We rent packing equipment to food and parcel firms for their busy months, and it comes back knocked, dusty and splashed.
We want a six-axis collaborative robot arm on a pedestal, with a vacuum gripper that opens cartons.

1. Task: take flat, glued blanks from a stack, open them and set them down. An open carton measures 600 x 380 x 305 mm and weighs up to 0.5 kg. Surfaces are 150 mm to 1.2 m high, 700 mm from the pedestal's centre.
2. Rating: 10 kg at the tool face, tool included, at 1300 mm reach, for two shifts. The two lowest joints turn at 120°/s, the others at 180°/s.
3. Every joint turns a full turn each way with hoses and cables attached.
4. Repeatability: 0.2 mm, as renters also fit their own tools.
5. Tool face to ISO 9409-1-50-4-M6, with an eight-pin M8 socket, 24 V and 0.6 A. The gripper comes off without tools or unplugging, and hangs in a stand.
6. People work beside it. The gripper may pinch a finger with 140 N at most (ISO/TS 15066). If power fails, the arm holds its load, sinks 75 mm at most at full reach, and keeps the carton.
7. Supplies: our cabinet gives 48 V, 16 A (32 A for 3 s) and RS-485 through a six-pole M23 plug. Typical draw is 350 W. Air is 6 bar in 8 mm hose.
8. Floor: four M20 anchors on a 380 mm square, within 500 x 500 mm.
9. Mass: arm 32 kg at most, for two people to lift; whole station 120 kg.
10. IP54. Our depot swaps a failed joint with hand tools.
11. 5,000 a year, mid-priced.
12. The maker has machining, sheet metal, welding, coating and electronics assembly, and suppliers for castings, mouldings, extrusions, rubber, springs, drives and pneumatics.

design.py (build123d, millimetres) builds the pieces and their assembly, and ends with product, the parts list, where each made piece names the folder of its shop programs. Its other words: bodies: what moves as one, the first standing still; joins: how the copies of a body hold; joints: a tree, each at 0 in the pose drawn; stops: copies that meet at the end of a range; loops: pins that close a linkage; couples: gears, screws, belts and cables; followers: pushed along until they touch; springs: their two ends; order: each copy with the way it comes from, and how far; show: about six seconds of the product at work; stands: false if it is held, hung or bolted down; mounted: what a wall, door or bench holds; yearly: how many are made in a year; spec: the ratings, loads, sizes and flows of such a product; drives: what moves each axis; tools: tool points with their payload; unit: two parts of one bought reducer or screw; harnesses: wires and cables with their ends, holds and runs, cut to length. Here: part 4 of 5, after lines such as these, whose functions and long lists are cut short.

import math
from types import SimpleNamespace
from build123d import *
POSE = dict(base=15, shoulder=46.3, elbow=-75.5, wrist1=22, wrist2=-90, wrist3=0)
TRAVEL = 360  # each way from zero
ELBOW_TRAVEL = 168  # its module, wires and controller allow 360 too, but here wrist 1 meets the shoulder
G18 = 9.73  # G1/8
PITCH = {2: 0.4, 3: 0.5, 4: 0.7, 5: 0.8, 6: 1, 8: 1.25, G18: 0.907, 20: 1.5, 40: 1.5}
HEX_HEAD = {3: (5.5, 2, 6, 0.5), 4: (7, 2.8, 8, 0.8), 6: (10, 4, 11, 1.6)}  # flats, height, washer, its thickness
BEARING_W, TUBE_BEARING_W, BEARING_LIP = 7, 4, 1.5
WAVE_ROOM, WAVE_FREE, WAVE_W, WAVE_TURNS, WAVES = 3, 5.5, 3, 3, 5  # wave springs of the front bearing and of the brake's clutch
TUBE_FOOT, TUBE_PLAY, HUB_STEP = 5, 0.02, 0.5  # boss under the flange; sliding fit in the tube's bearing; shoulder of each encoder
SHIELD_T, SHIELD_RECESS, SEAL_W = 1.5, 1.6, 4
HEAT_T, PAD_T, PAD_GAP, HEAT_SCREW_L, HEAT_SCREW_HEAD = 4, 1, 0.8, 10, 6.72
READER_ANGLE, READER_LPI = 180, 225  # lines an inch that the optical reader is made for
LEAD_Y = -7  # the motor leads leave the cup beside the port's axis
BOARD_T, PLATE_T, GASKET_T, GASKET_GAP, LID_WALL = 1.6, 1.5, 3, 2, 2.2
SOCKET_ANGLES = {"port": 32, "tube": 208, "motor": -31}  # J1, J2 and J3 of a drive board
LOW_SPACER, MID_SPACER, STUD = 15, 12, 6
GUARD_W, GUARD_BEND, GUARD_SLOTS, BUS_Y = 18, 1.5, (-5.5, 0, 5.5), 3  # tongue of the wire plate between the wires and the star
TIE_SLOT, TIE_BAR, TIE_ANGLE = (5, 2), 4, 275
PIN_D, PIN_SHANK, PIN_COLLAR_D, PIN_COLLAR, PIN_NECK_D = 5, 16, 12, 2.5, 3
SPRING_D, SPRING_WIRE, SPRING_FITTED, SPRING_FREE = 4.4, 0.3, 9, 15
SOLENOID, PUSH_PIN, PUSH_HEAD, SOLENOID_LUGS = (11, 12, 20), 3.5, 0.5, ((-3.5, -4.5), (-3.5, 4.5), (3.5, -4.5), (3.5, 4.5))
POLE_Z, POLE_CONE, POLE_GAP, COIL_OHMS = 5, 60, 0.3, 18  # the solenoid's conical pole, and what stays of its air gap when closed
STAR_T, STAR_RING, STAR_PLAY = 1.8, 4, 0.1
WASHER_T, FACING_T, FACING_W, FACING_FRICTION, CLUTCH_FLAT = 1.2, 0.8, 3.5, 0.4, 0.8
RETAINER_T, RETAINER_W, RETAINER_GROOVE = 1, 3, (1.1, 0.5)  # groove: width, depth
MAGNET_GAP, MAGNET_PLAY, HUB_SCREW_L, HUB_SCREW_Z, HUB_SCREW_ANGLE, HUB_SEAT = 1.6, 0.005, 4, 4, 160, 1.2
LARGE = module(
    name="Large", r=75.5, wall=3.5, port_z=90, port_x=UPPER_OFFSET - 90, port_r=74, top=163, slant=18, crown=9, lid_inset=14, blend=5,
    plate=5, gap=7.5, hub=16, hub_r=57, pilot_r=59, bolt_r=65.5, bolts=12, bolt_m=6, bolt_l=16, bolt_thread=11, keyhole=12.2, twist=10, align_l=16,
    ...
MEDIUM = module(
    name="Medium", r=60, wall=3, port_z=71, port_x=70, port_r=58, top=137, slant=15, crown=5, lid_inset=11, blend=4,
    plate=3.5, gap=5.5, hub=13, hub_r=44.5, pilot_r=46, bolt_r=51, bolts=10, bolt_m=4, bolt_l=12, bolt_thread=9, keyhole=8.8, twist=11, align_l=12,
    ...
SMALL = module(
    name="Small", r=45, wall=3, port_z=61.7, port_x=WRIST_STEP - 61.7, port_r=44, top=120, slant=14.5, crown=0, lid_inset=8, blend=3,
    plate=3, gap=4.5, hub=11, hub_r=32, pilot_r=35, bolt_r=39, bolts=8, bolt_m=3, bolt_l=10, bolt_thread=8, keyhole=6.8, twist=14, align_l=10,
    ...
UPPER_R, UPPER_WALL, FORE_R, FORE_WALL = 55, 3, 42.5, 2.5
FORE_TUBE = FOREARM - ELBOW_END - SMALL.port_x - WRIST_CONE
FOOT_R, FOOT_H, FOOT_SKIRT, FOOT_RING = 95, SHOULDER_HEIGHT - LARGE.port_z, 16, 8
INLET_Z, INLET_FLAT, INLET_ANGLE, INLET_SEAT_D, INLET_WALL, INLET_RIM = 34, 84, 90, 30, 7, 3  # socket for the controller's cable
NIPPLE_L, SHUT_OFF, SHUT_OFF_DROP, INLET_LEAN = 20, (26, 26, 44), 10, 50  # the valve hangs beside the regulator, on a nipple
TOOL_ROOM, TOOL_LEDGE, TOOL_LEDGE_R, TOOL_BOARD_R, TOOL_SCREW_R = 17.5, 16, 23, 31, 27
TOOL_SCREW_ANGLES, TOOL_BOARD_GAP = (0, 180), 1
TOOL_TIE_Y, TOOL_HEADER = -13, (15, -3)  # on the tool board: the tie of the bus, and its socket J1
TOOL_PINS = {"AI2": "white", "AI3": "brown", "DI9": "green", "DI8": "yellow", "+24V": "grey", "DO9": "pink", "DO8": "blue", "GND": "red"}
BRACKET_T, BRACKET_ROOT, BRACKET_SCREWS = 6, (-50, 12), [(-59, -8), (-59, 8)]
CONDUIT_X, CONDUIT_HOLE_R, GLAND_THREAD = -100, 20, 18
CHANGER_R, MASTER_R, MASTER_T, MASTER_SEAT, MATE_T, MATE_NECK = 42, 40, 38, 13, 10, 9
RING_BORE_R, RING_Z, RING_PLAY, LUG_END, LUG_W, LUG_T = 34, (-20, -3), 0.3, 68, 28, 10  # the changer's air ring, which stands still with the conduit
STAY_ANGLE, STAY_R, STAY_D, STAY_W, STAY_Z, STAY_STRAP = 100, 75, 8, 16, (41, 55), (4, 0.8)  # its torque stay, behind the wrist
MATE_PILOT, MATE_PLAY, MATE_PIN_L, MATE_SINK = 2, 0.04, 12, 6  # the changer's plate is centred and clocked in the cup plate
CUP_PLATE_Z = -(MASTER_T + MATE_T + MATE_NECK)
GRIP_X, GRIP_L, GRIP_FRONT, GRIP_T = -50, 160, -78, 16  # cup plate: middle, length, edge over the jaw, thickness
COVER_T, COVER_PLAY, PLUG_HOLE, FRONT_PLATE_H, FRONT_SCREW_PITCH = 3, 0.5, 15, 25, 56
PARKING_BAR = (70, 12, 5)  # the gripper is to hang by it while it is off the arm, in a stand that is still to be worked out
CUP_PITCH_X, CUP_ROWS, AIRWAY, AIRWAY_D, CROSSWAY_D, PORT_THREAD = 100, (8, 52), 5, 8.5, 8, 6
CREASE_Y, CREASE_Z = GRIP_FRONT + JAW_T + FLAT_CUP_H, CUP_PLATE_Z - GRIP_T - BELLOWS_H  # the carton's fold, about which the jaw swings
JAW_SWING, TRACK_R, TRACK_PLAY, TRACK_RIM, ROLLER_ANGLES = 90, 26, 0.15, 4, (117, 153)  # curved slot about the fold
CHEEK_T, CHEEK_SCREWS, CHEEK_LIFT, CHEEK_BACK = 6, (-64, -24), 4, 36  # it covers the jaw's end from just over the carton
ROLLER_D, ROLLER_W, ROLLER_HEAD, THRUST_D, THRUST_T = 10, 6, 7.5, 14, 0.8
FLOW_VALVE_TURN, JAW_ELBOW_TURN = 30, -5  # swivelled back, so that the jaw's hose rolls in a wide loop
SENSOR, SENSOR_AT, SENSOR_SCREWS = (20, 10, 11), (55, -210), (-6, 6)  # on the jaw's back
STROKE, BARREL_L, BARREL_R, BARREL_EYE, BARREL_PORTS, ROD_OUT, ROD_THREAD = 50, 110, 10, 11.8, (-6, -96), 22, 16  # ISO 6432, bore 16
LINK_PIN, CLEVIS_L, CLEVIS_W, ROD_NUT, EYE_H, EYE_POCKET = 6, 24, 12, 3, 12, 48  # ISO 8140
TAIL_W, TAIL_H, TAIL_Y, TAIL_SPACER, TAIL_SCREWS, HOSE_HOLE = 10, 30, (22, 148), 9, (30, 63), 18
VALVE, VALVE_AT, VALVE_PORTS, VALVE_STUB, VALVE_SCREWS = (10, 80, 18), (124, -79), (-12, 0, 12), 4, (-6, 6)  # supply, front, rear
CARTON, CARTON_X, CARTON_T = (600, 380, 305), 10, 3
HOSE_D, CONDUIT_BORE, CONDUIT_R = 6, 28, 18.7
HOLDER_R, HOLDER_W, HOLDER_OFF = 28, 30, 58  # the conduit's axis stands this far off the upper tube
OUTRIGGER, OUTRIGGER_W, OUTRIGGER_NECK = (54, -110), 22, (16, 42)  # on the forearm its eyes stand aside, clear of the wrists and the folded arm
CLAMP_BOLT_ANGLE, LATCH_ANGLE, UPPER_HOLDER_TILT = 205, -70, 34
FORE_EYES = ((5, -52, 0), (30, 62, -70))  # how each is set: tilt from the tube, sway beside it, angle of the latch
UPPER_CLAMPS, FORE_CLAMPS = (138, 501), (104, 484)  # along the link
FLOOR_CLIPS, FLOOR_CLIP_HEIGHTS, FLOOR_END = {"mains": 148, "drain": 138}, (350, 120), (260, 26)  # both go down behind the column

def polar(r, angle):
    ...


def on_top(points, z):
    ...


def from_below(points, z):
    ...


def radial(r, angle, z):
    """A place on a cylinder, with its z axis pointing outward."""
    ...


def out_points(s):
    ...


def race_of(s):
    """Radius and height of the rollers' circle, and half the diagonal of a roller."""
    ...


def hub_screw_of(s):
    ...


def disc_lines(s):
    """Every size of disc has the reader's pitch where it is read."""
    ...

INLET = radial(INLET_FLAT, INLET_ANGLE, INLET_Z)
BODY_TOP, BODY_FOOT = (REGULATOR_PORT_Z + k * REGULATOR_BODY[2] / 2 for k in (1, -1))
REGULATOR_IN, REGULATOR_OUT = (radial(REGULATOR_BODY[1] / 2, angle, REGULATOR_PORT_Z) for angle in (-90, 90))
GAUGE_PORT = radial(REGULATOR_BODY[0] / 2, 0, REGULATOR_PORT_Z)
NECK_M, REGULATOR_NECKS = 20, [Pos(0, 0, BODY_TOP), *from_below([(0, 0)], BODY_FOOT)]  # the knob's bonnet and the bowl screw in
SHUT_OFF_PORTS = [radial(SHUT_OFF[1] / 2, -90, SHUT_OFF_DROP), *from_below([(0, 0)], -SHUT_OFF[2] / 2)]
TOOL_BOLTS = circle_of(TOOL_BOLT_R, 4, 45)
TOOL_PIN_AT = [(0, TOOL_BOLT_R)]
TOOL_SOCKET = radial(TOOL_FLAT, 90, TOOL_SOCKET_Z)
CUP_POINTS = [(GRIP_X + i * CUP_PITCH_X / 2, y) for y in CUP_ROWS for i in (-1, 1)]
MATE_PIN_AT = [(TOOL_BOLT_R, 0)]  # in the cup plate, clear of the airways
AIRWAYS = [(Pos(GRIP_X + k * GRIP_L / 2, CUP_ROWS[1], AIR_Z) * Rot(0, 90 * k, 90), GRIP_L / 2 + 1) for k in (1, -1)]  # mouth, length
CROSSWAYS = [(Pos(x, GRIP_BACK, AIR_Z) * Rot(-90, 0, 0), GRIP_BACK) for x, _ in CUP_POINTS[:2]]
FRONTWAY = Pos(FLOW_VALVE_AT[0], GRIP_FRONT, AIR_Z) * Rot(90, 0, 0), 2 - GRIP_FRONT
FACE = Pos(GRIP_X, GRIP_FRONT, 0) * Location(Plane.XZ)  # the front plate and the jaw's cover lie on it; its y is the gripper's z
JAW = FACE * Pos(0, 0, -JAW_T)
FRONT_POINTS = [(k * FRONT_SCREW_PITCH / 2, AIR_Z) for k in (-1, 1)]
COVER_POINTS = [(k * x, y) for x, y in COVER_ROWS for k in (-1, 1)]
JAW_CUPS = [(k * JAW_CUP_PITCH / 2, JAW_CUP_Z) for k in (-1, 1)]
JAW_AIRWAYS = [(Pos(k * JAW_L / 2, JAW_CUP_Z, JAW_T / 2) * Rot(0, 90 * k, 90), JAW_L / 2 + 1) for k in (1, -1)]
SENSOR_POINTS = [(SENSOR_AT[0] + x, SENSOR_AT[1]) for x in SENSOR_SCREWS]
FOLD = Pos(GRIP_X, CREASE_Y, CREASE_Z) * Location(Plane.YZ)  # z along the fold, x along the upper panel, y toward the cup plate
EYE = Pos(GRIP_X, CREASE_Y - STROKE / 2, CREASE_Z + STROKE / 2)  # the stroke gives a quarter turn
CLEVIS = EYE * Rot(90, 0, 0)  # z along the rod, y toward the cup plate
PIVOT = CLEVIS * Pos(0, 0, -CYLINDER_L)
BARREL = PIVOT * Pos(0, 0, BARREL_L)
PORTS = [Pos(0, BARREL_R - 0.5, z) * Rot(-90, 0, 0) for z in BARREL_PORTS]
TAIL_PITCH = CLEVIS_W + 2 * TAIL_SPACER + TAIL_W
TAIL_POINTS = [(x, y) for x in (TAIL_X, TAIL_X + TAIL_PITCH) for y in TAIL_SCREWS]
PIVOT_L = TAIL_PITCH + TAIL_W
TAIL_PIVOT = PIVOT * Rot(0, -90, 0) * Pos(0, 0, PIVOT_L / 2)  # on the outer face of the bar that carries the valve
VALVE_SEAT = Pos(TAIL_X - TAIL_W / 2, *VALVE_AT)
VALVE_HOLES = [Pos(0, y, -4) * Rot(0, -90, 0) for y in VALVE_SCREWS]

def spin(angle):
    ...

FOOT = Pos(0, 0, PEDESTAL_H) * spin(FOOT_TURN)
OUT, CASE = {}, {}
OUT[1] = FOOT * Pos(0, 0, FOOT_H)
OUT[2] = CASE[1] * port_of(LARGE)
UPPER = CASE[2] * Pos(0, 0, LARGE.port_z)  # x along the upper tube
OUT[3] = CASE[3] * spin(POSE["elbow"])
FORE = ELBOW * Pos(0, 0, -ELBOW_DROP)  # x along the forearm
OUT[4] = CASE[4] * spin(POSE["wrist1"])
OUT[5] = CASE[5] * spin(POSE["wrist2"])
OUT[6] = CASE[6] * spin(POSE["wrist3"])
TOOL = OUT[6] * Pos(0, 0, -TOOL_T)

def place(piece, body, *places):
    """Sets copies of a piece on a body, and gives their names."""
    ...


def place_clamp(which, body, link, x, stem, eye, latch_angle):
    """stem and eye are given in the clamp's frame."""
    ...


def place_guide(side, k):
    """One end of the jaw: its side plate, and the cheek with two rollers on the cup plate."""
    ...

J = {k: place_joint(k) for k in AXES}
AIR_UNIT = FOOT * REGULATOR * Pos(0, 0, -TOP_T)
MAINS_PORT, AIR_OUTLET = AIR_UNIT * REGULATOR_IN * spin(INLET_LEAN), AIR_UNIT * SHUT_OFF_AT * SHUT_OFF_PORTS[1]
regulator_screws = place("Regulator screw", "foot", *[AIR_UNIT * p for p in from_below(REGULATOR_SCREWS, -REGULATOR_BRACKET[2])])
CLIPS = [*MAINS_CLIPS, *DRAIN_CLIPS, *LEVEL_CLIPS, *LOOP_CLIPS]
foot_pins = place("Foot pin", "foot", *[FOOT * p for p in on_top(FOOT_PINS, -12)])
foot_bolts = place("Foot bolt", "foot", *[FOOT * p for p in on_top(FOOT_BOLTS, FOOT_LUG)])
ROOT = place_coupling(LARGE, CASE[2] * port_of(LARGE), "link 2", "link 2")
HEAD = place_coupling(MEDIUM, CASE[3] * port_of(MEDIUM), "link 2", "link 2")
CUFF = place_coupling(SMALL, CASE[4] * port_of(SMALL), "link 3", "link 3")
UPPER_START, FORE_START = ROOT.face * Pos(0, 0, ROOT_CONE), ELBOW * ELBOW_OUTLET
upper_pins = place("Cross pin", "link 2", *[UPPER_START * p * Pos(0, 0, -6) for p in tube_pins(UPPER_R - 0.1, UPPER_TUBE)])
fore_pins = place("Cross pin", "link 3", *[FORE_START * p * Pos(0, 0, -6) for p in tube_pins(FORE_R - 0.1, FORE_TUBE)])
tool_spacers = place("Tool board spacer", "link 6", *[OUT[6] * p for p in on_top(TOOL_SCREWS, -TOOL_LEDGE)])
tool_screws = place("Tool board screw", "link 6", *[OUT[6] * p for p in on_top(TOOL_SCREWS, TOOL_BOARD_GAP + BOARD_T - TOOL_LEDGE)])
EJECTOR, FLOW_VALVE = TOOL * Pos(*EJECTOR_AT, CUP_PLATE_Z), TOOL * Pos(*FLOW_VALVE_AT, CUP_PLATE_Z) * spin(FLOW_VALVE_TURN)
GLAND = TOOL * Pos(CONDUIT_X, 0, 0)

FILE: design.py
tool_pins = place("Tool pin", "link 6", *[TOOL * Pos(*at, z - MATE_PIN_L / 2) for at, z in ((TOOL_PIN_AT[0], 0), (MATE_PIN_AT[0], CUP_PLATE_Z))])
place("Changer ring", "link 5", TOOL)
place("Changer module", "link 5", TOOL)
place("Changer stay", "link 5", TOOL * spin(STAY_ANGLE))
place("Stay strap", "link 5", TOOL)
place("Conduit bracket", "link 5", TOOL * Pos(0, 0, -BRACKET_T))
bracket_screws = place("Bracket screw", "link 5", *[TOOL * p for p in from_below(BRACKET_SCREWS, -BRACKET_T - LUG_T)])
place("Conduit gland", "link 5", GLAND)
place("Gland latch", "link 5", GLAND)
place("Gland nut", "link 5", GLAND * Pos(0, 0, -BRACKET_T))
place("Changer master", "link 6", TOOL)
place("Changer lever", "link 6", TOOL)
place("Changer plate", "link 6", TOOL)
place("Changer outlet", "link 6", TOOL)
changer_screws = place("Changer screw", "link 6", *[TOOL * p for p in from_below(TOOL_BOLTS, -MASTER_SEAT)])
place("Cup plate", "link 6", TOOL)
mate_screws = place("Changer screw", "link 6", *[TOOL * p for p in from_below(TOOL_BOLTS, CUP_PLATE_Z - GRIP_T + MATE_SINK)])
place("Front plate", "link 6", TOOL * FACE)
place("Parking bar", "link 6", TOOL * FACE * Pos(0, 0, COVER_T))
front_screws = place("Parking screw", "link 6", *[TOOL * FACE * p for p in on_top(FRONT_POINTS, COVER_T + PARKING_BAR[2])])
bellows_cups = place("Bellows cup", "link 6", *[TOOL * p for p in from_below(CUP_POINTS, CUP_PLATE_Z - GRIP_T)])
plate_plugs = place("Air plug", "link 6", *[TOOL * mouth for mouth, _ in AIRWAYS + CROSSWAYS])
place("Sunk plug", "link 6", TOOL * FRONTWAY[0])
place("Flow valve", "link 6", FLOW_VALVE)
place("Vacuum ejector", "link 6", EJECTOR)

JAW_INLET, SENSOR_SEAT = TOOL * JAW * JAW_AIRWAYS[0][0] * spin(JAW_ELBOW_TURN), TOOL * JAW * from_below([SENSOR_AT], 0)[0]
place("Jaw plate", "jaw", TOOL * JAW)
place("Jaw cover", "jaw", TOOL * FACE)
cover_screws = place("Cover screw", "jaw", *[TOOL * FACE * p for p in on_top(COVER_POINTS, COVER_T)])
flat_cups = place("Flat cup", "jaw", *[TOOL * JAW * p for p in from_below(JAW_CUPS, 0)])
jaw_plugs = place("Air plug", "jaw", *[TOOL * FACE * p for p in on_top(JAW_CUPS, 0)])
place("Jaw elbow", "jaw", JAW_INLET)
jaw_end_plug = place("Air plug", "jaw", TOOL * JAW * JAW_AIRWAYS[1][0])
place("Carton sensor", "jaw", SENSOR_SEAT)
sensor_screws = place("Sensor screw", "jaw", *[TOOL * JAW * p for p in from_below(SENSOR_POINTS, -SENSOR[2])])
place("Jaw eye", "jaw", TOOL * EYE)
GUIDES = [place_guide("right", 1), place_guide("left", -1)]

place("Jaw cylinder", "cylinder", TOOL * BARREL)
FRONT_PORT, REAR_PORT = TOOL * BARREL * PORTS[0] * spin(90), TOOL * BARREL * PORTS[1]
place("Cylinder elbow", "cylinder", FRONT_PORT)
place("Cylinder fitting", "cylinder", REAR_PORT)
place("Jaw cylinder rod", "piston", TOOL * BARREL * Pos(0, 0, STROKE))
place("Rod nut", "piston", TOOL * CLEVIS * Pos(0, 0, -CLEVIS_L - ROD_NUT))
place("Rod clevis", "piston", TOOL * CLEVIS)
place("Clevis pin", "piston", TOOL * EYE * Rot(0, 90, 0))
place("Clevis clip", "piston", TOOL * EYE * Rot(0, 90, 0) * Pos(0, 0, -CLEVIS_W / 2 - 0.83))
tail_bars = place("Tail bar", "link 6", TOOL, TOOL * Pos(TAIL_PITCH, 0, 0))
tail_screws = place("Tail screw", "link 6", *[TOOL * p for p in on_top(TAIL_POINTS, CUP_PLATE_Z)])
pivot_sleeves = place("Pivot sleeve", "link 6", *[TOOL * PIVOT * Rot(0, 90 * k, 0) * Pos(0, 0, CLEVIS_W / 2) for k in (-1, 1)])
place("Pivot screw", "link 6", TOOL * TAIL_PIVOT * Pos(0, 0, -PIVOT_L))
place("Pivot nut", "link 6", TOOL * TAIL_PIVOT * Pos(0, 0, -PIVOT_L) * Rot(180, 0, 0))
place("Jaw valve", "link 6", TOOL * VALVE_SEAT)
valve_screws = place("Valve screw", "link 6", *[TOOL * VALVE_SEAT * p * Pos(0, 0, VALVE[0]) for p in VALVE_HOLES])

place("Carton", "link 6", TOOL * Pos(CARTON_X, CREASE_Y + CARTON[1] / 2, CREASE_Z - CARTON[2] / 2))

UPPER_STEMS = [Pos(UPPER_R + HOLDER_OFF, 0, 0) * Rot(turn, 0, 0) for turn in (180, 0)]
CLAMPS = [*(place_clamp("Upper", "link 2", UPPER, x, stem, stem * Rot(0, UPPER_HOLDER_TILT, 0), LATCH_ANGLE) for x, stem in zip(UPPER_CLAMPS, UPPER_STEMS)),
          *(place_clamp("Forearm", "link 3", FORE, x, Pos(), Pos(*OUTRIGGER) * Rot(0, tilt, 0) * Rot(-sway, 0, 0), latch)
            for x, (tilt, sway, latch) in zip(FORE_CLAMPS, FORE_EYES))]


# ---- Parts list
def made(name, material, finish, **more):
    return {name: {"folder": name.lower().replace(" ", "_"), "material": material, "finish": finish, **more}}


def bought(name, what, material, finish, grams, **more):
    return {name: {"bought": what, "material": material, "finish": finish, "grams": grams, **more}}


def thread(male, m, start, end):
    return {"male": male, "d": m, "pitch": PITCH[m], "from": list(start), "to": list(end)}


def stud(m, length):
    return [thread(True, m, (0, 0, 0), (0, 0, -length))]


def air_ports(*places, m=G18):
    return [thread(False, m, p.position, (p * Pos(0, 0, -PORT_THREAD - 2)).position) for p in places]


def clip_entry(which, d):
    return bought(f"{which} hose clip", f"self-adhesive clip for {d} mm hose, on acrylic foam tape", "PA6", "black plastic", 1)


def spacer_entry(name, length):
    return bought(name, f"male-female hexagon standoff M3 x {length} + 6, 5.5 across flats, brass", "brass", "nickel", round(0.2 * length, 1),
                  threads=[*stud(3, STUD), thread(False, 3, (0, 0, length), (0, 0, length - STUD - 1))])


def bearing_entries(name, size, width, kind="2RS"):
    number, bore, outside = size
    what, grams = f"sealed ball bearing {number}-{kind}, {bore} x {outside} x {width}", round((outside ** 2 - bore ** 2) * width * 0.0042)
    return {**bought(f"{name} inner ring", what, "bearing steel", "ground steel", round(0.35 * grams, 1)),
            **bought(f"{name} outer ring", what, "bearing steel", "ground steel", round(0.65 * grams, 1))}


def wave_spring_entry(name, seat, bore, spring):
    strip, newtons = spring
    what = f"crest-to-crest wave spring washer for {seat}, {WAVE_TURNS} turns of {WAVE_W} x {strip}, free height {WAVE_FREE}, {newtons} N at {WAVE_ROOM}"
    return bought(name, what, "spring steel", "blackened steel", round(0.025 * bore * WAVE_TURNS * WAVE_W * strip, 1), flexible=True)


def grommet_entry(name, hole):
    return bought(name, f"low-profile wire grommet, hole {hole}, bore {hole - 4}, panel {PLATE_T}", "rubber", "black rubber", hole / 20)


ALU, GREY, BLUE, BRIGHT, BLACK = "aluminium 6061-T6", "#77787a paint", "#9cc6e4 plastic", "aluminium", "#1b1c1e paint"


def module_pieces(s):
    n, g = s.name, s.gear_grams
    gear = f"strain wave reducer, hat type with crossed roller bearing, size {s.frame}, 100 to 1, high-torque grade, {s.gear_limit} N m on average"
    motor = f"frameless servo motor {2 * s.stator_r:.0f} x {s.stack}, 48 V, {s.amps} A, {s.torque} N m, {s.rpm} rpm"
    return {
        **made(f"{n} housing", "aluminium A380", GREY),
        **made(f"{n} lid", "PP", BLUE),
        **made(f"{n} lid gasket", "foam", "black rubber"),  # closed-cell, self-adhesive
        **made(f"{n} slide ring", "PTFE", "#d4d6d8 plastic", flexible=True),
        **made(f"{n} sealing band", "rubber NBR", "black rubber"),
        **made(f"{n} output flange", ALU, BRIGHT),
        **made(f"{n} output tube", ALU, BRIGHT),
        **made(f"{n} motor shaft", "alloy steel 42CrMo4", "bright steel"),
        **made(f"{n} grease shield", ALU, BRIGHT),
        **made(f"{n} brake star", "maraging steel 18Ni300" if s is MEDIUM else "alloy steel 42CrMo4", "ground steel"),
        **made(f"{n} clutch washer", "stainless steel 304", "stainless steel"),
        **made(f"{n} wire plate", "aluminium 5052-H32", BRIGHT),
        **made(f"{n} heat plate", "aluminium 5052-H32", BRIGHT),
        **made(f"{n} drive board", "FR4", "green"),
        **bought(f"{n} circular spline", gear, "ductile iron and bearing steel", "bright steel", round(0.44 * g),
                 threads=[thread(False, s.gear_m, (x, y, s.hub), (x, y, s.hub + 2.2 * s.gear_m)) for x, y in out_points(s)]),
        **bought(f"{n} main bearing ring", gear, "bearing steel", "grey steel", round(0.38 * g)),
        **bought(f"{n} crossed rollers", gear, "bearing steel", "chrome", round(0.04 * g)),
        **bought(f"{n} lip seal", gear, "rubber NBR", "black rubber", round(0.002 * g)),
        **bought(f"{n} flexspline", gear, "alloy steel", "blackened steel", round(0.07 * g)),
        **bought(f"{n} wave generator", gear, "bearing steel", "bright steel", round(0.068 * g)),
        **bought(f"{n} stator", motor, "laminated silicon steel", "steel", s.motor_grams[0]),
        **bought(f"{n} windings", motor, "copper, potted", "copper", s.motor_grams[1]),
        **bought(f"{n} rotor", motor, "steel ring with neodymium magnets" + " on an aluminium hub" * (s is not SMALL), "nickel", s.motor_grams[2]),
        **bearing_entries(f"{n} front bearing", s.front, BEARING_W),
        **bearing_entries(f"{n} rear bearing", s.rear, BEARING_W),
        **bearing_entries(f"{n} tube bearing", s.inner, TUBE_BEARING_W, "2Z C3"),
        **wave_spring_entry(f"{n} preload washer", f"a bore of {s.front[2]}", s.front[2], s.preload),
        **wave_spring_entry(f"{n} clutch spring", f"a shaft of {s.rear[1]}", s.rear[1], s.clutch),
        **bought(f"{n} friction ring", f"dry clutch facing {s.rear[1]} x {s.rear[1] + 2 * FACING_W:.0f} x {FACING_T}, friction {FACING_FRICTION}; the pair slips at {s.slip:.1f} N m",
                 "resin-bonded friction material", "#4a3b2e plastic", round(0.013 * s.rear[1], 1)),
        **bought(f"{n} retaining ring", f"plain retaining ring without lugs for a shaft of {s.rear[1]}, {RETAINER_T} thick", "spring steel", "blackened steel", round(0.075 * s.rear[1], 1), flexible=True),
        **bought(f"{n} shaft seal", f"radial shaft seal without spring, G {2 * s.rotor_r} x {2 * s.seal_r:.0f} x {SEAL_W}", "rubber NBR", "black rubber", round(0.2 * s.seal_r)),
        **bought(f"{n} thermal pad", f"insulating thermal gap pad {s.pad[1] - s.pad[0]} x {s.pad[3] - s.pad[2]} x {PAD_T}, 3 W/mK, adhesive on one side", "silicone", "#8fa6b8 plastic",
                 round(0.003 * (s.pad[1] - s.pad[0]) * (s.pad[3] - s.pad[2]), 1)),
        **bought(f"{n} code disc", f"optical encoder disc on a hub, bore {s.rear[1] - 2 * HUB_STEP:.0f}, {disc_lines(s)} lines, {READER_LPI} an inch", "aluminium", "chrome", s.rear[1] // 6),
        **bought(f"{n} magnet ring", f"absolute magnetic encoder ring, two tracks, bore {2 * s.magnet_r:.0f}", "steel", "blackened steel", s.inner[1] - 2,
                 threads=[thread(False, 2, hub_screw_of(s).position, (hub_screw_of(s) * Pos(0, 0, -3.6)).position)]),
        **bought(f"{n} coupling screw", f"hexagon screw with captive washer ISO 10644 M{s.bolt_m} x {s.bolt_l}, 10.9", "steel", "zinc steel",
                 round(0.032 * s.bolt_m ** 3, 1), threads=stud(s.bolt_m, s.bolt_l - HEX_HEAD[s.bolt_m][3])),
        **spacer_entry(f"{n} lid spacer", s.top_spacer),
        f"{n} gear screw": {"bought": f"ISO4762 M{s.gear_m}x{s.gear_l}"},
        f"{n} flange screw": {"bought": f"ISO4762 M{s.gear_m}x{s.out_l}"},
        f"{n} alignment screw": {"bought": f"ISO4026 M3x{s.align_l}"}}


def clamp_pieces(which, r):
    what = f"dress-pack conduit holder with toggle latch and rubber-lined band clamp {2 * r:.0f}"
    return {**bought(f"{which} clamp liner", what, "rubber EPDM", "black rubber", round(0.65 * r)),
            **bought(f"{which} clamp strap", what, "stainless steel", "stainless steel", round(0.7 * r), flexible=True),
            **bought(f"{which} clamp bolt", what, "stainless steel", "stainless steel", 20),
            **bought(f"{which} conduit holder", what, "PA6", "black plastic", 60),
            **(bought("Forearm holder eye", what, "PA6", "black plastic", 25) if r == FORE_R else {}),
            **bought(f"{which} holder latch", what, "PA6", "#7a1f28 plastic", 15)}


SOLENOID_NAME = (f"push solenoid with conical pole and solder lugs, {COIL_OHMS} ohm, 12 V 8 W for 10 % of the time and 1.3 W without end, stroke 4; "
                 f"at 80 C it gives 0.55 N at {PUSH_PIN} on 12 V, and holds 2 N on 4.8 V")
CHANGER_NAME = ("manual swivel tool changer ISO 9409-1-50-4-M6, 20 kg, with locking lever, eight spring contacts with M8 lead, "
                "and one rotary air passage with inlet and outlet modules and torque stay with band clamp")
REGULATOR_NAME = "air filter regulator G1/8 with gauge, bracket, automatic drain and padlock hasp on the knob, 10 bar"
CYLINDER_NAME = f"round air cylinder ISO 6432, 16 x {STROKE}, double-acting, with buffers, 121 N out and 104 N in at 6 bar"
GLAND_NAME = "conduit fitting M40 x 1.5, angled, with locking latch"
ROLLER_NAME = f"miniature cam follower {ROLLER_D} x {ROLLER_W} for aluminium tracks, acetal wheel on a plain bearing, M5 stud"
PIECES = {
    **module_pieces(LARGE), **module_pieces(MEDIUM), **module_pieces(SMALL),
    **made("Brake pin", "stainless steel 420", "bright steel"),
    **made("Brake spring", "spring steel", "bright steel"),
    **bought("Solenoid", SOLENOID_NAME, "steel and copper", "zinc steel", 10),
    **bought("Solenoid plunger", SOLENOID_NAME, "steel", "nickel", 2),
    **bought("Optical reader", f"reflective optical encoder reader for {READER_LPI} lines an inch, 3.3 V", "epoxy", "black plastic", 0.1),
    **bought("Magnetic reader", "absolute magnetic encoder reader, 18 bit, SPI, 3.3 V", "epoxy", "black plastic", 0.1),
    **grommet_entry("Large grommet", LARGE.grommet), **grommet_entry("Grommet", SMALL.grommet),
    **spacer_entry("Board spacer", LOW_SPACER), **spacer_entry("Plate spacer", MID_SPACER),
    **bought("Lid screw", "sealing screw M3 x 8, flanged button head 7 across with O-ring, A2", "stainless steel", "stainless steel", 0.7, threads=stud(3, 8)),
    **bought("Hub screw", f"set screw with cone point ISO 4027 M2 x {HUB_SCREW_L}", "steel", "blackened steel", 0.07, threads=stud(2, HUB_SCREW_L - 0.75)),
    "Heat plate screw": {"bought": f"ISO10642 M3x{HEAT_SCREW_L}"},
    **made("Foot", "aluminium A380", BRIGHT),
    **bought("Base socket", "circular connector M23, 6 pins, panel, M20 thread, with potted leads, four to a power pin and a twisted pair, 28 A", "brass", "nickel", 55, threads=stud(20, 14)),
    "Foot pin": {"bought": "ISO2338 8x20"}, "Foot bolt": {"bought": "ISO4762 M8x30"},
    **made("Upper arm root", ALU, BRIGHT), **made("Upper arm head", ALU, BRIGHT), **made("Forearm head", ALU, BRIGHT),
    **made("Upper arm tube", "aluminium 6063-T6", BRIGHT), **made("Forearm tube", "aluminium 6063-T6", BRIGHT),
    **made("Elbow", "aluminium A380", GREY), **made("Forearm collar", ALU, BRIGHT), **made("Collar band", "rubber NBR", "black rubber"),
    "Cross pin": {"bought": "ISO2338 4x6"},
    **made("Tool flange", ALU, BRIGHT), **made("Tool board", "FR4", "green"),
    **bought("Tool board spacer", "insulating spacer 3.2 x 7 x 1, nylon", "PA6", "white plastic", 0.04),
    "Tool board screw": {"bought": "ISO4762 M3x8"}, "Tool pin": {"bought": "ISO2338 6x12"},
    **bought("Tool socket", "circular connector M8, 8 pins, panel, with leads, 30 V 1.5 A", "brass", "nickel", 5,
             threads=[{**stud(8, 6)[0], "pitch": 0.5}, {**thread(True, 8, (0, 0, 2), (0, 0, 8)), "pitch": 1}]),
    **bought("Tool plug", "circular cable plug M8, 8 pins, angled", "PA6", "black plastic", 8, threads=[{**thread(False, 8, (0, 0, 2.5), (0, 0, 8)), "pitch": 1}]),
    **made("Conduit bracket", ALU, BRIGHT), **made("Parking bar", ALU, BRIGHT),
    **made("Cup plate", ALU, BLACK), **made("Front plate", ALU, BLACK), **made("Roller cheek", ALU, BLACK),
    **made("Jaw plate", ALU, BLACK), **made("Jaw cover", ALU, BLACK), **made("Jaw side plate", ALU, "#222326 anodised"), **made("Tail bar", ALU, BLACK),
    **bought("Changer master", CHANGER_NAME, "aluminium", "#4a4636 paint", 380),
    **bought("Changer lever", CHANGER_NAME, "stainless steel", "stainless steel", 25),
    **bought("Changer ring", CHANGER_NAME, "aluminium", "#4a4636 paint", 135),
    **bought("Changer module", CHANGER_NAME, "PA6", "#b4502a plastic", 45),
    **bought("Changer outlet", CHANGER_NAME, "PA6", "#b4502a plastic", 25),
    **bought("Changer stay", CHANGER_NAME, "PA6", "black plastic", 8),
    **bought("Stay strap", CHANGER_NAME, "stainless steel", "blackened steel", 7, flexible=True),
    **bought("Changer plate", CHANGER_NAME, "aluminium", BRIGHT, 210, threads=[thread(False, 6, (x, y, CUP_PLATE_Z), (x, y, CUP_PLATE_Z + 14)) for x, y in TOOL_BOLTS]),
    "Changer screw": {"bought": "ISO4762 M6x20"}, "Bracket screw": {"bought": "ISO4762 M4x16"}, "Jaw screw": {"bought": "ISO4762 M4x16"},
    "Cheek screw": {"bought": "ISO4762 M5x16"}, "Tail screw": {"bought": "ISO4762 M5x25"}, "Valve screw": {"bought": "ISO4762 M3x16"},
    "Cover screw": {"bought": "ISO7380 M4x10", "finish": "zinc steel"}, "Parking screw": {"bought": "ISO7380 M4x16", "finish": "zinc steel"},
    "Sensor screw": {"bought": "ISO4762 M3x20"},
    **bought("Carton sensor", "miniature diffuse photoelectric sensor, 2 to 20 mm, 24 V, PNP, with lead", "PA6", "black plastic", 4),
    **bought("Roller stud", ROLLER_NAME, "bearing steel", "blackened steel", 2.8, threads=stud(5, CHEEK_T + THRUST_T)),
    **bought("Track roller", ROLLER_NAME, "acetal", "black plastic", 0.4),
    **bought("Thrust washer", f"thrust washer 5.2 x {THRUST_D} x {THRUST_T}, bronze with a PTFE face", "bronze", "bronze", 0.9),
    **bought("Jaw cylinder", CYLINDER_NAME, "stainless steel 304 and aluminium", BRIGHT, 80,
             threads=[thread(False, 5, p.position, (p * Pos(0, 0, -4.5)).position) for p in PORTS]),
    **bought("Jaw cylinder rod", CYLINDER_NAME, "stainless steel", "chrome", 33, threads=[thread(True, 6, (0, 0, ROD_OUT - 1), (0, 0, ROD_OUT + ROD_THREAD))]),
    "Rod nut": {"bought": "ISO4035 M6"}, "Clevis clip": {"bought": "DIN6799 4"},
    **bought("Rod clevis", "rod clevis ISO 8140 M6", "steel", "zinc steel", 16, threads=[thread(False, 6, (0, 0, -CLEVIS_L), (0, 0, -CLEVIS_L / 2))]),
    **bought("Clevis pin", f"clevis pin {LINK_PIN} x {CLEVIS_W} with a groove for its clip", "steel", "zinc steel", 4),
    **bought("Jaw eye", f"mating eye for a clevis of {LINK_PIN}, M6 male", "steel", "blackened steel", 12, threads=[thread(True, 6, (0, 0, -EYE_H), (0, 0, -EYE_H - 12))]),
    **bought("Pivot screw", f"shoulder screw {LINK_PIN} x {PIVOT_L}, M5, 12.9", "steel", "blackened steel", 15, threads=stud(5, 9.5)),
    "Pivot nut": {"bought": "ISO7040 M5"},
    **bought("Pivot sleeve", f"spacer sleeve 6.2 x 10 x {TAIL_SPACER}, nylon", "PA6", "black plastic", 0.5),
    **bought("Cylinder fitting", "push-in fitting M5 for 4 mm hose", "brass", "nickel", 3, threads=stud(5, 3.5)),
    **bought("Cylinder elbow", "long push-in elbow M5, 4 mm tube, swivelling, 10 bar", "brass", "nickel", 12, threads=stud(5, 3.5)),
    **bought("Jaw valve", "miniature pneumatic solenoid valve 5/3, closed centre, two coils 24 V 1 W, manual overrides, throttled exhausts, push-in ports for 4 mm hose",
             "aluminium", "black plastic", 60),
    **bought("Flow valve", "self-closing vacuum flow valve G1/8 with push-in elbow for 8 mm hose, shuts at 15 l/min, bleed 0.5", "aluminium", "black plastic", 10, threads=stud(G18, PORT_THREAD)),
    **bought("Bellows cup", "bellows vacuum cup 40, nitrile, G1/8 male, 42 N", "rubber NBR on an aluminium stud", "black rubber", 18, threads=stud(G18, PORT_THREAD)),
    **bought("Flat cup", "flat vacuum cup 40, nitrile, G1/8 male, 42 N", "rubber NBR on an aluminium stud", "black rubber", 12, threads=stud(G18, 5)),
    **bought("Air plug", "sealing screw plug G1/8", "brass", "nickel", 6, threads=stud(G18, 5)),
    **bought("Sunk plug", "headless screw plug G1/8 with hexagon socket", "brass", "nickel", 3, threads=stud(G18, PORT_THREAD)),
    **bought("Jaw elbow", "push-in elbow G1/8, long stem, 8 mm tube, swivelling, 10 bar", "brass", "black plastic", 12, threads=stud(G18, PORT_THREAD)),
    **bought("Vacuum ejector", "vacuum ejector, 40 l/min, with normally open 24 V 1 W valve, vacuum switch and through supply, G1/8",
             "aluminium", "black plastic", 60, threads=stud(G18, PORT_THREAD)),
    **bought("Carton", "corrugated carton, opened", "card", "#c2a255 paint", 450, prop=True),
    **bought("Gland latch", GLAND_NAME, "PA6", "#5a1a22 plastic", 5),
    **bought("Conduit gland", GLAND_NAME, "PA6", "black plastic", 55, threads=stud(40, GLAND_THREAD)),
    **bought("Gland nut", "lock nut M40 x 1.5, nylon", "PA6", "black plastic", 10, threads=[thread(False, 40, (0, 0, 0), (0, 0, BRACKET_T - GLAND_THREAD + 2))]),
    **clamp_pieces("Upper", UPPER_R), **clamp_pieces("Forearm", FORE_R),
    **made("Pedestal top", "mild steel S235", "#e4e1d3 paint"), **made("Pedestal column", "mild steel S235", "#e4e1d3 paint"),
    **made("Pedestal sole", "mild steel S235", "#e4e1d3 paint"),
    **bought("Air regulator", REGULATOR_NAME, "aluminium", "#b9b8b6 paint", 190,
             threads=air_ports(REGULATOR_IN, REGULATOR_OUT, GAUGE_PORT) + air_ports(*REGULATOR_NECKS, m=NECK_M)),
    **bought("Regulator knob", REGULATOR_NAME, "PA6", "black plastic", 25, threads=stud(NECK_M, PORT_THREAD)),
    **bought("Regulator bowl", REGULATOR_NAME, "PC", "#3a3433 plastic", 20, threads=[thread(True, NECK_M, (0, 0, BODY_FOOT), (0, 0, BODY_FOOT + PORT_THREAD))]),
    **bought("Regulator gauge", REGULATOR_NAME, "stainless steel", "stainless steel", 25, threads=stud(G18, PORT_THREAD)),
    **bought("Shut-off valve", "lockable hand shut-off valve G1/8, angled, that vents its outlet, 10 bar", "aluminium", "#9a9c96 paint", 80, threads=air_ports(*SHUT_OFF_PORTS)),
    **bought("Air nipple", f"hexagon double nipple G1/8, {NIPPLE_L + 2 * PORT_THREAD} long", "brass", "nickel", 25,
             threads=[*stud(G18, PORT_THREAD), thread(True, G18, (0, 0, NIPPLE_L), (0, 0, NIPPLE_L + PORT_THREAD))]),
    **bought("Inlet elbow", "push-in elbow G1/8, all metal, 8 mm tube, swivelling, 10 bar", "brass", "nickel", 30, threads=stud(G18, PORT_THREAD)),
    **bought("Outlet fitting", "push-in fitting G1/8 for 6 mm hose", "brass", "nickel", 15, threads=stud(G18, PORT_THREAD)),
    **clip_entry("Level", HOSE_D), **clip_entry("Upright", HOSE_D), **clip_entry("Base", HOSE_D), **clip_entry("Mains", 8),
    "Regulator screw": {"bought": "ISO4762 M5x12"}}


# ---- Joins, joints and the order of assembly
def point(frame, x=0.0, y=0.0, z=0.0):
    return [round(v, 3) for v in (frame * Pos(x, y, z)).position]


def way(frame, x=0.0, y=0.0, z=0.0):
    return [round(v, 6) for v in (frame * Pos(x, y, z)).position - frame.position]


def put(copies, frame, direction, travel):
    return {"put": [copies] if isinstance(copies, str) else list(copies), "from": way(frame, *direction), "travel": travel}


FRONT, BACK = (0, 0, -1), (0, 0, 1)


def joint_joins(j):
    # Shaft seats under the bearings' inner rings are k5, and are drawn at their nominal size
    return [[j.stator, j.housing, "glue"], [j.rotor, j.shaft, "glue"], [j.tube, j.flange, "press"], [j.cam, j.shaft, "glue"],
            [j.front[0], j.shaft, "press"], [j.rear[0], j.shaft, "press"], [j.rear[1], j.housing, "glue"],
            [j.inner[1], j.shaft, "press"], [j.disc, j.shaft, "glue"], [j.gasket, j.housing, "glue"],
            [j.shield, j.housing, "glue"], [j.shaft_seal, j.shield, "press"], [j.pad, j.heat, "glue"],
            *([facing, washer, "glue"] for facing, washer in zip(j.facings, j.washers)),
            [j.solenoid, j.board, "solder"], [j.optical, j.board, "solder"], [j.magnetic, j.board, "solder"], [j.grommet, j.plate, "snap"],
            [j.coupling.band, j.coupling.ring, "press"]]


def module_steps(j):
    """A joint is built and tested on the bench."""
    f, far = j.case, j.s.top
    return {"group": j.name, "steps": [
        {"put": [j.housing]},
        put(j.rear, f, FRONT, far),
        put([j.stator, j.windings], f, FRONT, far),
        {"group": f"{j.name} shaft", "steps": [{"put": [j.shaft]}, put(j.rotor, f, FRONT, far)]},
        put(f"@{j.name} shaft", f, FRONT, far),
        {"group": f"{j.name} shield", "steps": [{"put": [j.shield]}, put(j.shaft_seal, f, FRONT, 10)]},
        put(f"@{j.name} shield", f, FRONT, 70),
        put([j.spline, j.race, j.rollers, j.seal, j.flexspline, j.cam], f, FRONT, 70),
        put(j.gear_screws, f, FRONT, 70),
        put(j.front, f, FRONT, 20),
        {"group": f"{j.name} output", "steps": [{"put": [j.flange]}, put(j.tube, f, BACK, 30), put(j.preload, f, BACK, far)]},
        put(f"@{j.name} output", f, FRONT, far),
        put(j.flange_screws, f, FRONT, 40),
        put(j.spring, f, BACK, 90), put(j.pin, f, BACK, 90),
        *({"group": f"{j.name} {which} facing", "steps": [{"put": [washer]}, put(facing, f, side, 5)]}
          for which, washer, facing, side in zip(("lower", "upper"), j.washers, j.facings, (BACK, FRONT))),
        put(f"@{j.name} lower facing", f, BACK, 70), put(j.star, f, BACK, 70), put(f"@{j.name} upper facing", f, BACK, 70),
        put(j.clutch_spring, f, BACK, 70), put(j.retainer, f, BACK, 70),
        put(j.inner, f, BACK, 60), put(j.disc, f, BACK, 60), put(j.low, f, BACK, 70),
        put(j.heat, f, BACK, 60), put(j.heat_screws, f, BACK, 60), put(j.pad, f, BACK, 60),
        {"group": f"{j.name} board", "steps": [{"put": [j.board]}, put(j.optical, f, FRONT, 10), put(j.magnetic, f, BACK, 10),
                                              put([j.solenoid, j.plunger], f, BACK, 10)]},
        put(f"@{j.name} board", f, BACK, 60),
        put(j.mid, f, BACK, 60),
        put(j.magnet, f, BACK, 50), put(j.hub_screw, f * hub_screw_of(j.s), BACK, 10),
        {"group": f"{j.name} plate", "steps": [{"put": [j.plate]}, put(j.grommet, f, BACK, 10)]},
        put(f"@{j.name} plate", f, BACK, 40),
        put(j.high, f, BACK, 45)]}


def couple(c, what, side):
    """Keyhole coupling. side 1: the flange comes onto the screws; -1: the part with the screws comes onto the flange."""
    return [{**put(what, c.face, (0, 0, side), 30), "turn": {"at": point(c.face), "axis": way(c.face, *BACK), "angle": -side * c.s.twist}},
            put(c.align, c.face, (1, 0, 0), 25),
            {"put": [c.ring], "in_place": "opened"}, {"put": [c.band], "in_place": "opened"}]  # the band is closed: it waits on the barrel and is slid over the ring


def screws_in(c):
    return put(c.screws, c.face, BACK, 25)


def with_screws(j, c):
    steps = module_steps(j)
    return {**steps, "steps": [*steps["steps"], screws_in(c)]}


ORDER = [
    {"put": ["Pedestal sole-1"]},
    {"group": "column", "steps": [{"put": ["Pedestal column-1"]}, put("Pedestal top-1", FOOT, BACK, 30)]}, put("@column", FOOT, BACK, 30),
    {"group": "air unit", "steps": [
        {"put": ["Air regulator-1", "Regulator knob-1", "Regulator bowl-1", "Regulator gauge-1"]}, put("Inlet elbow-1", MAINS_PORT, BACK, 15),
        put("Air nipple-1", AIR_UNIT, (0, 1, 0), 15), put("Shut-off valve-1", AIR_UNIT, (0, 1, 0), 15), put("Outlet fitting-1", AIR_OUTLET, BACK, 15)]},
    put("@air unit", FOOT, FRONT, 30), put(regulator_screws, FOOT, FRONT, 170),
    put(foot_pins, FOOT, BACK, 20),
    {"group": "foot", "steps": [{"put": ["Foot-1"]}, put("Base socket-1", FOOT * INLET, BACK, 30)]},

    put("@foot", FOOT, BACK, 30), put(foot_bolts, FOOT, BACK, 110),
    screws_in(J[1].coupling), module_steps(J[1]), *couple(J[1].coupling, "@base", 1),
    screws_in(J[2].coupling), module_steps(J[2]), *couple(J[2].coupling, "@shoulder", 1),
    {"group": "upper arm", "steps": [{"put": ["Upper arm tube-1"]}, put("Upper arm root-1", ROOT.face, FRONT, 40), put("Upper arm head-1", HEAD.face, FRONT, 40),
                                     put(upper_pins, ROOT.face, (1, 0, 0), 15)]},
    screws_in(ROOT), *couple(ROOT, "@upper arm", 1),
    with_screws(J[3], HEAD), *couple(HEAD, "@elbow", -1),
    {"group": "forearm", "steps": [{"put": ["Elbow-1"]}, put("Forearm tube-1", FORE_START, BACK, 40), put(fore_pins[0], FORE_START, (1, 0, 0), 15),
                                   put("Collar band-1", FORE_START, BACK, FORE_TUBE + 10), put("Forearm collar-1", FORE_START, BACK, FORE_TUBE + 10),
                                   put("Forearm head-1", FORE_START, BACK, 40), put(fore_pins[1], FORE_START, (1, 0, 0), 15), screws_in(J[3].coupling)]},
    *couple(J[3].coupling, "@forearm", -1),
    with_screws(J[4], CUFF), *couple(CUFF, "@wrist 1", -1),
    with_screws(J[5], J[4].coupling), *couple(J[4].coupling, "@wrist 2", -1),
    with_screws(J[6], J[5].coupling), *couple(J[5].coupling, "@wrist 3", -1),
    {"group": "tool flange", "steps": [{"put": ["Tool flange-1"]}, put(tool_spacers, TOOL, BACK, 25), put("Tool board-1", TOOL, BACK, 25), put(tool_screws, TOOL, BACK, 25),
                                       put("Tool socket-1", TOOL, (0, 1, 0), 20), screws_in(J[6].coupling)]},
    *couple(J[6].coupling, "@tool flange", -1),
    *(step for j in J.values() for step in (put(j.gasket, j.case, BACK, 45), put(j.lid, j.case, BACK, 45), put(j.lid_screws, j.case, BACK, 20))),
    put(tool_pins[0], TOOL, FRONT, 15), {"put": ["Stay strap-1"], "in_place": "opened"}, put("Changer stay-1", TOOL * spin(STAY_ANGLE), (1, 0, 0), 15),
    {"group": "changer", "steps": [
        {"put": ["Changer master-1", "Changer lever-1", "Changer ring-1", "Changer module-1"]}, put("Conduit bracket-1", TOOL, BACK, 20), put(bracket_screws, TOOL, FRONT, 45),
        put(["Conduit gland-1", "Gland latch-1"], TOOL, BACK, 30), put("Gland nut-1", TOOL, FRONT, 30)]},
    put("@changer", TOOL, FRONT, 70), put(changer_screws, TOOL, FRONT, 55),
    {"group": "gripper", "steps": [
        {"put": ["Cup plate-1"]}, put(tool_pins[1], TOOL, BACK, 15), put(tail_bars, TOOL, FRONT, 50), put(tail_screws, TOOL, BACK, 35),
        put("Flow valve-1", TOOL, BACK, 15), put("Vacuum ejector-1", TOOL, BACK, 15),
        put(["Changer plate-1", "Changer outlet-1"], TOOL, BACK, 25), put(mate_screws, TOOL, FRONT, 65), put(bellows_cups, TOOL, FRONT, 15),
        put(plate_plugs[0], TOOL, (1, 0, 0), 15), put(plate_plugs[1], TOOL, (-1, 0, 0), 15), put(plate_plugs[2:], TOOL, (0, 1, 0), 15), put("Sunk plug-1", TOOL, (0, -1, 0), 15),
        {"group": "jaw drive", "steps": [{"put": ["Jaw cylinder-1", "Jaw cylinder rod-1"]}, put("Rod nut-1", TOOL * BARREL, BACK, 20),
                                         put("Rod clevis-1", TOOL * BARREL, BACK, 20), put("Cylinder fitting-1", REAR_PORT, BACK, 10)]},
        {"group": "jaw", "steps": [
            {"put": ["Jaw plate-1"]}, put("Carton sensor-1", TOOL, (0, 1, 0), 15), put(sensor_screws, TOOL, (0, 1, 0), 25),
            put(flat_cups, TOOL, (0, 1, 0), 15), put(jaw_plugs, TOOL, (0, -1, 0), 15), put(jaw_end_plug, TOOL, (-1, 0, 0), 15), put("Jaw eye-1", TOOL, BACK, 30),
            put("@jaw drive", TOOL, BACK, 30), {"put": ["Clevis pin-1"], "path": [way(TOOL, x=15.5), way(TOOL, z=30)]},
            put("Clevis clip-1", TOOL, BACK, 25), put("Jaw cover-1", TOOL, (0, -1, 0), 15), put(cover_screws, TOOL, (0, -1, 0), 15),
            *(step for g in GUIDES for step in (put(g.plate, TOOL, (g.k, 0, 0), 25), put(g.plate_screws, TOOL, (g.k, 0, 0), 25))),
            put("Jaw elbow-1", JAW_INLET, BACK, 20)]},
        put("@jaw", TOOL, FRONT, 60), put(pivot_sleeves, TOOL, FRONT, 25), put("Pivot screw-1", TOOL, (-1, 0, 0), 65), put("Pivot nut-1", TOOL, (1, 0, 0), 15),
        put("Cylinder elbow-1", FRONT_PORT, BACK, 40), put("Front plate-1", TOOL, (0, -1, 0), 15), put("Parking bar-1", TOOL, (0, -1, 0), 15),
        put(front_screws, TOOL, (0, -1, 0), 25),
        *({"group": f"{g.side} cheek", "steps": [{"put": [g.cheek]}, put(g.washers, TOOL, (-g.k, 0, 0), 10),
                                             *(put(unit, TOOL, (-g.k, 0, 0), 15) for unit in zip(g.studs, g.rollers))]} for g in GUIDES),
        *(step for g in GUIDES for step in (put(f"@{g.side} cheek", TOOL, (g.k, 0, 0), 25), put(g.cheek_screws, TOOL, (g.k, 0, 0), 25))),
        put("Jaw valve-1", TOOL, (-1, 0, 0), 15), put(valve_screws, TOOL, (-1, 0, 0), 25)]},
    put("@gripper", TOOL, FRONT, 50), put("Tool plug-1", TOOL, (0, 1, 0), 15),
    *(put(c.copy, c.at, BACK, 15) for c in CLIPS),
    *(step for c in CLAMPS for step in ({"put": [c.liner, c.strap], "in_place": "opened"}, put([*c.holder, c.latch], c.at, (1, 0, 0), 20),
                                        put(c.bolt, c.at * spin(CLAMP_BOLT_ANGLE), (1, 0, 0), 10))),
    put("Carton-1", TOOL, (0, 0.6, -0.8), 40)]

JOINS = [
    *(join for j in J.values() for join in joint_joins(j)),
    *([c.band, c.ring, "press"] for c in (ROOT, HEAD, CUFF)),
    ["Pedestal column-1", "Pedestal sole-1", "weld"], ["Pedestal top-1", "Pedestal column-1", "weld"],  # MAG fillets all round
    # Pins are m6 in reamed holes, and both are drawn at their nominal size
    *([pin, "Pedestal top-1", "press"] for pin in foot_pins),
    *([pin, plate, "press"] for pin, plate in zip(tool_pins, ("Tool flange-1", "Cup plate-1"))),
    ["Stay strap-1", J[6].housing, "clamp"], *([c.copy, c.on, "glue"] for c in CLIPS),
    ["Upper arm root-1", "Upper arm tube-1", "glue"], ["Upper arm head-1", "Upper arm tube-1", "glue"],
    ["Elbow-1", "Forearm tube-1", "glue"], ["Forearm head-1", "Forearm tube-1", "glue"], ["Forearm collar-1", "Forearm tube-1", "glue"],
    *([pin, end, "press"] for pin, end in zip(upper_pins + fore_pins, ("Upper arm root-1", "Upper arm head-1", "Elbow-1", "Forearm head-1"))),
    ["Collar band-1", "Forearm collar-1", "press"],
    *([c.liner, tube, "clamp"] for c, tube in zip(CLAMPS, 2 * ["Upper arm tube-1"] + 2 * ["Forearm tube-1"]))]

JOINTS = []
for (k, j), angle in zip(J.items(), POSE.values()):
    parent, child = (j.moving, j.fixed) if k < 3 else (j.fixed, j.moving)
    travel = ELBOW_TRAVEL if j.name == "elbow" else TRAVEL
    JOINTS.append({"name": j.name, "type": "hinge", "on": parent, "moves": child, "at": point(j.case, z=race_of(j.s)[1]), "axis": way(j.case, *BACK),
                   "range": [-travel - angle, travel - angle]})
JOINTS += [{"name": j.fast, "type": "hinge", "on": j.fixed, "moves": j.fast, "at": point(j.case, z=j.s.floor + BEARING_W / 2), "axis": way(j.case, *BACK)}
           for j in J.values()]
# The brakes stand released, as under power: it is the solenoid's current that holds each against its spring.
for j in J.values():
    stroke = {"type": "slide", "on": j.fixed, "axis": way(j.case, *BACK), "range": [0, PUSH_PIN]}
    JOINTS += [{"name": j.release, "moves": j.release, "at": point(j.guide, z=j.s.board_top - j.s.guide_z), "holds_by": [j.solenoid, j.plunger], **stroke},
               {"name": j.brake, "moves": j.brake, "at": point(j.guide), **stroke},
               {"name": j.clutch, "type": "hinge", "on": j.fast, "moves": j.clutch, "at": point(j.case, z=j.s.arms_z + STAR_T / 2), "axis": way(j.case, *BACK),
                "holds_by": [j.facings[1], j.star]}]
# With the rod drawn in, all six cups lie in one plane, to take a flat blank.
ALONG_FOLD = way(TOOL, x=1)
JOINTS += [
    {"name": "jaw", "type": "hinge", "on": "link 6", "moves": "jaw", "at": point(TOOL * FOLD), "axis": ALONG_FOLD, "range": [-JAW_SWING, 0]},
    {"name": "cylinder", "type": "hinge", "on": "link 6", "moves": "cylinder", "at": point(TOOL * PIVOT), "axis": ALONG_FOLD},
    {"name": "piston", "type": "slide", "on": "cylinder", "moves": "piston", "at": point(TOOL * BARREL), "axis": way(TOOL * BARREL, *BACK), "range": [-STROKE, 0]},
    *({"name": body, "type": "hinge", "on": "link 6", "moves": body, "at": point(at, z=ROLLER_HEAD / 2), "axis": ALONG_FOLD}
      for g in GUIDES for body, at in zip(g.bodies, g.places))]
LOOPS = [{"between": ["piston", "jaw"], "at": point(TOOL * EYE), "axis": ALONG_FOLD}]
FOLLOWERS = [{"joint": j.brake, "between": [j.pin, j.plunger], "toward": 1} for j in J.values()]
STOPS = [{"joint": j.release, "at": at, "between": [j.plunger, j.solenoid]} for j in J.values() for at in (0, PUSH_PIN)]
SPRINGS = [{"copy": j.spring, "from": [j.fixed, point(j.guide, z=-PIN_SHANK - SPRING_FITTED)], "to": [j.brake, point(j.guide, z=-PIN_SHANK)]} for j in J.values()]

# ---- Wiring
# Rails:  48 V, 16 A without end and 32 A for 3 s, from the controller's cabinet through the base socket to base, shoulder and elbow, on four wires and contacts a pole.
#         Its slow 16 A fuse, its braking resistor and the stop button are in the cabinet.
#         48 V behind the elbow board's slow 6 A fuse to the three wrists and the tool board, on one wire and contact a pole; the tool board has 1 A of its own.
#         12 V, 1 A, and 3.3 V, 2 A, from two converters on each drive board. 24 V, 0.6 A, from the tool board to the tool socket.
# Motors: each on the three half bridges of its own board, by its leads to J3. Over 56 V on the rail, a bridge shorts its motor and feeds nothing back.
# Brakes: each solenoid is soldered to its board and switched by Q7. It and the gate drivers have their 12 V through Q9, which a second processor holds on.
#         Q7 gives the coil the whole 12 V (0.67 A) for 0.3 s, and then chops it to 40 %. The drive rocks the rotor to unload the pin, and proves the release by one free turn.
#         The 12 V stops under 42 V, more than a coasting motor gives: with the 48 V cut, the springs lift all six pins into their stars.
# Encoders: both readers of a joint are soldered to its board. Their values and the stop command go by the RS-485 pair of the bus.
# Gripper: by the tool cable and the changer's contacts, output DO9 folds the jaw; DO8 shuts the ejector and swings the jaw flat.
#         The vacuum switch is on input DI8, and the sensor that sees the carton at the jaw on DI9.
#         With both outputs off, as after a stop, the jaw's valve centres and shuts: the jaw stays where it is, and the ejector keeps the vacuum.
# Air:    mains, filter regulator padlocked at 5 bar, shut-off valve, dress pack, the changer's inlet module, its air ring, master, plate and outlet module, ejector, jaw valve.
HOSES = {8: "PU hose 8x5", 6: "PU hose 6x4", 4: "PU hose 4x2.5"}
PLUG_TOP = 17  # above the board
LEADS = {"Large": (14, 3.9, 30, 46, 68), "Medium": (16, 3.1, 22, 46, 52), "Small": (20, 2.1, 17, 46, 37)}  # AWG, half the bundle, height of the plug, free lengths
BUS_HALF = {1: 2, 4: 3.5}  # half the bundle, by the wires to a pole
BUS_LENGTHS = {"base": (445, 60), "shoulder": (64, 385, 60), "upper arm": (64, 600, 54), "forearm": (48, 890, 42),
               "wrist 1": (38, 250, 42), "wrist 2": (38, 250, 42), "wrist 3": (38, 225, 38)}
BUS_COVERS = {"upper arm": {1: "ties"}}  # by run
BUS_PAIR = "AWG26 silicone twisted pair"  # RS-485: one turn in 20 up to the plugs, and no jacket, which the joints' twist would wring
LID_COIL = ((1, 45, 0.3), (1, 95, 0.45), (1, 145, 0.6), (1, 195, 0.8), (0.8, 240, 1), (0.3, 270, 0.9))  # share of the tie's radius, angle from it, share of the rise


def points_in(frame, *points):
    return [point(frame, *p) for p in points]


def bus_nets(feeds, plus="+48V"):
    return [*[plus] * feeds, "BUS_A", *["GND"] * feeds, "BUS_B"]


def guard_tie(j, y, half, down):
    """Put on at the bench, while the side port is still open."""
    return {"tie": j.plate, "at": point(j.case, j.s.guard_x + PLATE_T + half, y, j.s.tie_z), "along": way(j.case, z=-down), "after": f"@{j.name} plate"}


def tube_side(j, *beyond):
    """From socket J2 to a tie on the wire plate; then a loose turn under the lid, which takes up the twist, and down the output tube."""
    s, half = j.s, BUS_HALF[j.s.feeds[1]]
    deck, rise = s.plate_z + PLATE_T + half, s.top - LID_WALL - s.plate_z - PLATE_T - 2 * half - (6 if s is LARGE else 3)
    coil = [(*polar(share * s.tie_r, TIE_ANGLE + angle), deck + up * rise) for share, angle, up in LID_COIL]
    return SimpleNamespace(
        end={"board": j.board, "ref": "J2", "keyed": "J1 and J2 differ in size, or are wired alike"},
        tie={"tie": j.plate, "at": point(j.case, *polar(s.tie_r, TIE_ANGLE), deck), "along": way(j.case, *polar(1, TIE_ANGLE + 90))},
        to_tie=points_in(j.case, (*polar((2 * s.socket_r + s.tie_r) / 3, SOCKET_ANGLES["tube"] + 14), s.board_top + PLUG_TOP + 6)),
        onward=[*points_in(j.case, *coil, (0, 0, s.plate_z), (0, 0, s.floor), (0, 0, s.hub + 8)), *beyond])


def port_side(j):
    """From socket J1 to a tie on the guard, down through the board's notch, and out of the side port."""
    s, half = j.s, BUS_HALF[j.s.feeds[0]]
    (x, y), top, down = polar(s.socket_r, SOCKET_ANGLES["port"]), s.board_top + PLUG_TOP, s.guard_x + PLATE_T + half
    return SimpleNamespace(
        end={"board": j.board, "ref": "J1", "keyed": "J1 and J2 differ in size, or are wired alike"}, tie=guard_tie(j, BUS_Y, half, 1),
        to_tie=points_in(j.case, ((x + down) / 2, (y + BUS_Y) / 2, top + y / 2), (down, BUS_Y, top)),
        onward=points_in(j.case, (down + 0.5, BUS_Y, s.star_z + 4), (down + 4, 1, s.port_z + 5), (s.port_x - 8, 0, s.port_z), (s.port_x + 5, 0, s.port_z)))


def motor_leads(j):
    """The motor comes with bare leads; its plug goes on at the bench, before the joint is tested."""
    s = j.s
    gauge, half, plug, first, second = LEADS[s.name]
    (x, y), up, top = polar(s.socket_r, SOCKET_ANGLES["motor"]), s.guard_x + PLATE_T + half, s.board_top + plug
    lane = -half - 0.8  # beside the bus
    start = point(j.case, math.sqrt((s.stator_r - s.rim) ** 2 - LEAD_Y ** 2), LEAD_Y, s.lead_z)
    return {"name": f"{j.name} motor leads", "after": j.high[0],
            "ends": {"motor": {"on": j.windings, "by": "lead", "at": start, "out": way(j.case, x=1), "row": way(j.case, y=1)},
                     "drive": {"board": j.board, "ref": "J3", "fitted_in_place": True}},
            "holds": {"tie": guard_tie(j, lane, half, -1)},
            "runs": [["motor", first, point(j.case, up - 1, LEAD_Y, s.lead_z + 3), "tie", second,
                      *points_in(j.case, (up, lane, top), ((x + up) / 2, (y + lane) / 2, top - 0.4 * y)), "drive"]],
            "wires": [[f"PHASE_{phase}", f"motor.{k}", f"drive.{k}", f"AWG{gauge} silicone {colour}", s.amps]
                      for k, (phase, colour) in enumerate(zip("UVW", ("blue", "green", "yellow")), 1)]}


def bus(name, after, a, b, feeds, amps, plus="+48V"):
    """Loose fine-stranded power wires and a twisted pair for RS-485, laid with the joint at its zero. Their latched plugs pass the tube and the grommet."""
    lengths = iter(BUS_LENGTHS[name])
    runs = [{"via": ["a", next(lengths), *a.to_tie, "tie a"]}] if a.tie else []
    runs.append({"via": ["tie a" if a.tie else "a", next(lengths), *a.onward, *b.onward[::-1], "tie b"]})
    runs.append({"via": ["tie b", next(lengths), *b.to_tie[::-1], "b"]})
    for k, cover in BUS_COVERS.get(name, {}).items():
        runs[k]["cover"] = cover
    cores = {plus: ("AWG20 silicone red", amps / feeds), "GND": ("AWG20 silicone black", amps / feeds),
             "BUS_A": (f"{BUS_PAIR} white", 0.05), "BUS_B": (f"{BUS_PAIR} grey", 0.05)}
    return {"name": f"{name} bus", "after": after, "ends": {"a": a.end, "b": b.end},
            "holds": {hold: side.tie for hold, side in (("tie a", a), ("tie b", b)) if side.tie}, "runs": runs,
            "wires": [[net, f"a.{k}", f"b.{k}", *cores[net]] for k, net in enumerate(bus_nets(feeds, plus), 1)]}


def end_on(copy, by, frame, at, out, **more):
    return {"on": copy, "by": by, "at": point(frame, *at), "out": way(frame, *out), **more}


def fitting(copy, mouth, reach=0):
    return end_on(copy, "fitting", mouth, (0, 0, reach), BACK)


def hose(name, after, d, start, end, runs, holds=None, colour="black"):
    return {"name": name, "after": after, "ends": {"start": start, "end": end}, "holds": holds or {}, "runs": runs,
            "cables": [{"kind": f"{colour} {HOSES[d]}", "d": d, "from": "start", "to": "end"}]}


def gripper_hose(name, d, start, end, length, *through):
    return hose(name, valve_screws[0], d, start, end, [["start", length, *points_in(TOOL, *through), "end"]])


def valve_port(k):
    return fitting("Jaw valve-1", TOOL * VALVE_SEAT * Pos(-VALVE[0] / 2, VALVE_PORTS[k], VALVE[2] / 2), VALVE_STUB)


def clip_holds(prefix, clips):
    return {f"{prefix}{k}": {"by": c.copy, "at": point(c.eye), "along": way(c.eye, *c.along)} for k, c in enumerate(clips, 1)}


def led(loop, frame=Pos()):
    return [loop[0], *points_in(frame, *loop[1])]


def floor_hose(name, d, start, loop, clips):
    """Down the back of the column, and off the sole."""
    foot = radial(FLOOR_END[0], FLOOR_CLIPS[name], FLOOR_END[1])
    return hose(f"air {name}", clips[-1].copy, d, start, {"by": "open", "at": point(foot), "out": way(foot, *FRONT)},
                [["start", *led(loop), "h1", FLOOR_CLIP_HEIGHTS[0] - FLOOR_CLIP_HEIGHTS[1] + 1, "h2", 172, "end"]], clip_holds("h", clips), "grey")


def tool_wires(end, *nets):
    return [[net, f"changer.{list(TOOL_PINS).index(net) + 1}", f"{end}.{k}", f"AWG28 {TOOL_PINS[net]}", 0.06] for k, net in enumerate(nets, 1)]


SIDE_SOCKET = OUT[6] * TOOL_SOCKET
BASE_SIDE = SimpleNamespace(end=end_on("Base socket-1", "lead", FOOT * INLET, (0, 0, -14), FRONT, row=way(FOOT * INLET, y=1), pitch=2), tie=None,
                            onward=points_in(FOOT, (0, 35, INLET_Z + 3), (0, 7, INLET_Z + 25), (0, 0, FOOT_H - 8)))
# The tie through the tool board takes the twist and pull of wrist 3; a slack half turn leads on to the plug.
TOOL_DECK = TOOL_BOARD_GAP + BOARD_T - TOOL_LEDGE + BUS_HALF[1]
TOOL_SIDE = SimpleNamespace(end={"board": "Tool board-1", "ref": "J1", "out": way(OUT[6], y=-1), "after": "Tool socket-1"},
                            tie={"tie": "Tool board-1", "at": point(OUT[6], 0, TOOL_TIE_Y, TOOL_DECK), "along": way(OUT[6], y=-1), "after": "Tool socket-1"},
                            to_tie=points_in(OUT[6], (TOOL_HEADER[0] / 2, 2 * TOOL_TIE_Y, TOOL_DECK + 1)), onward=points_in(OUT[6], (0, -1, -TUBE_FOOT)))
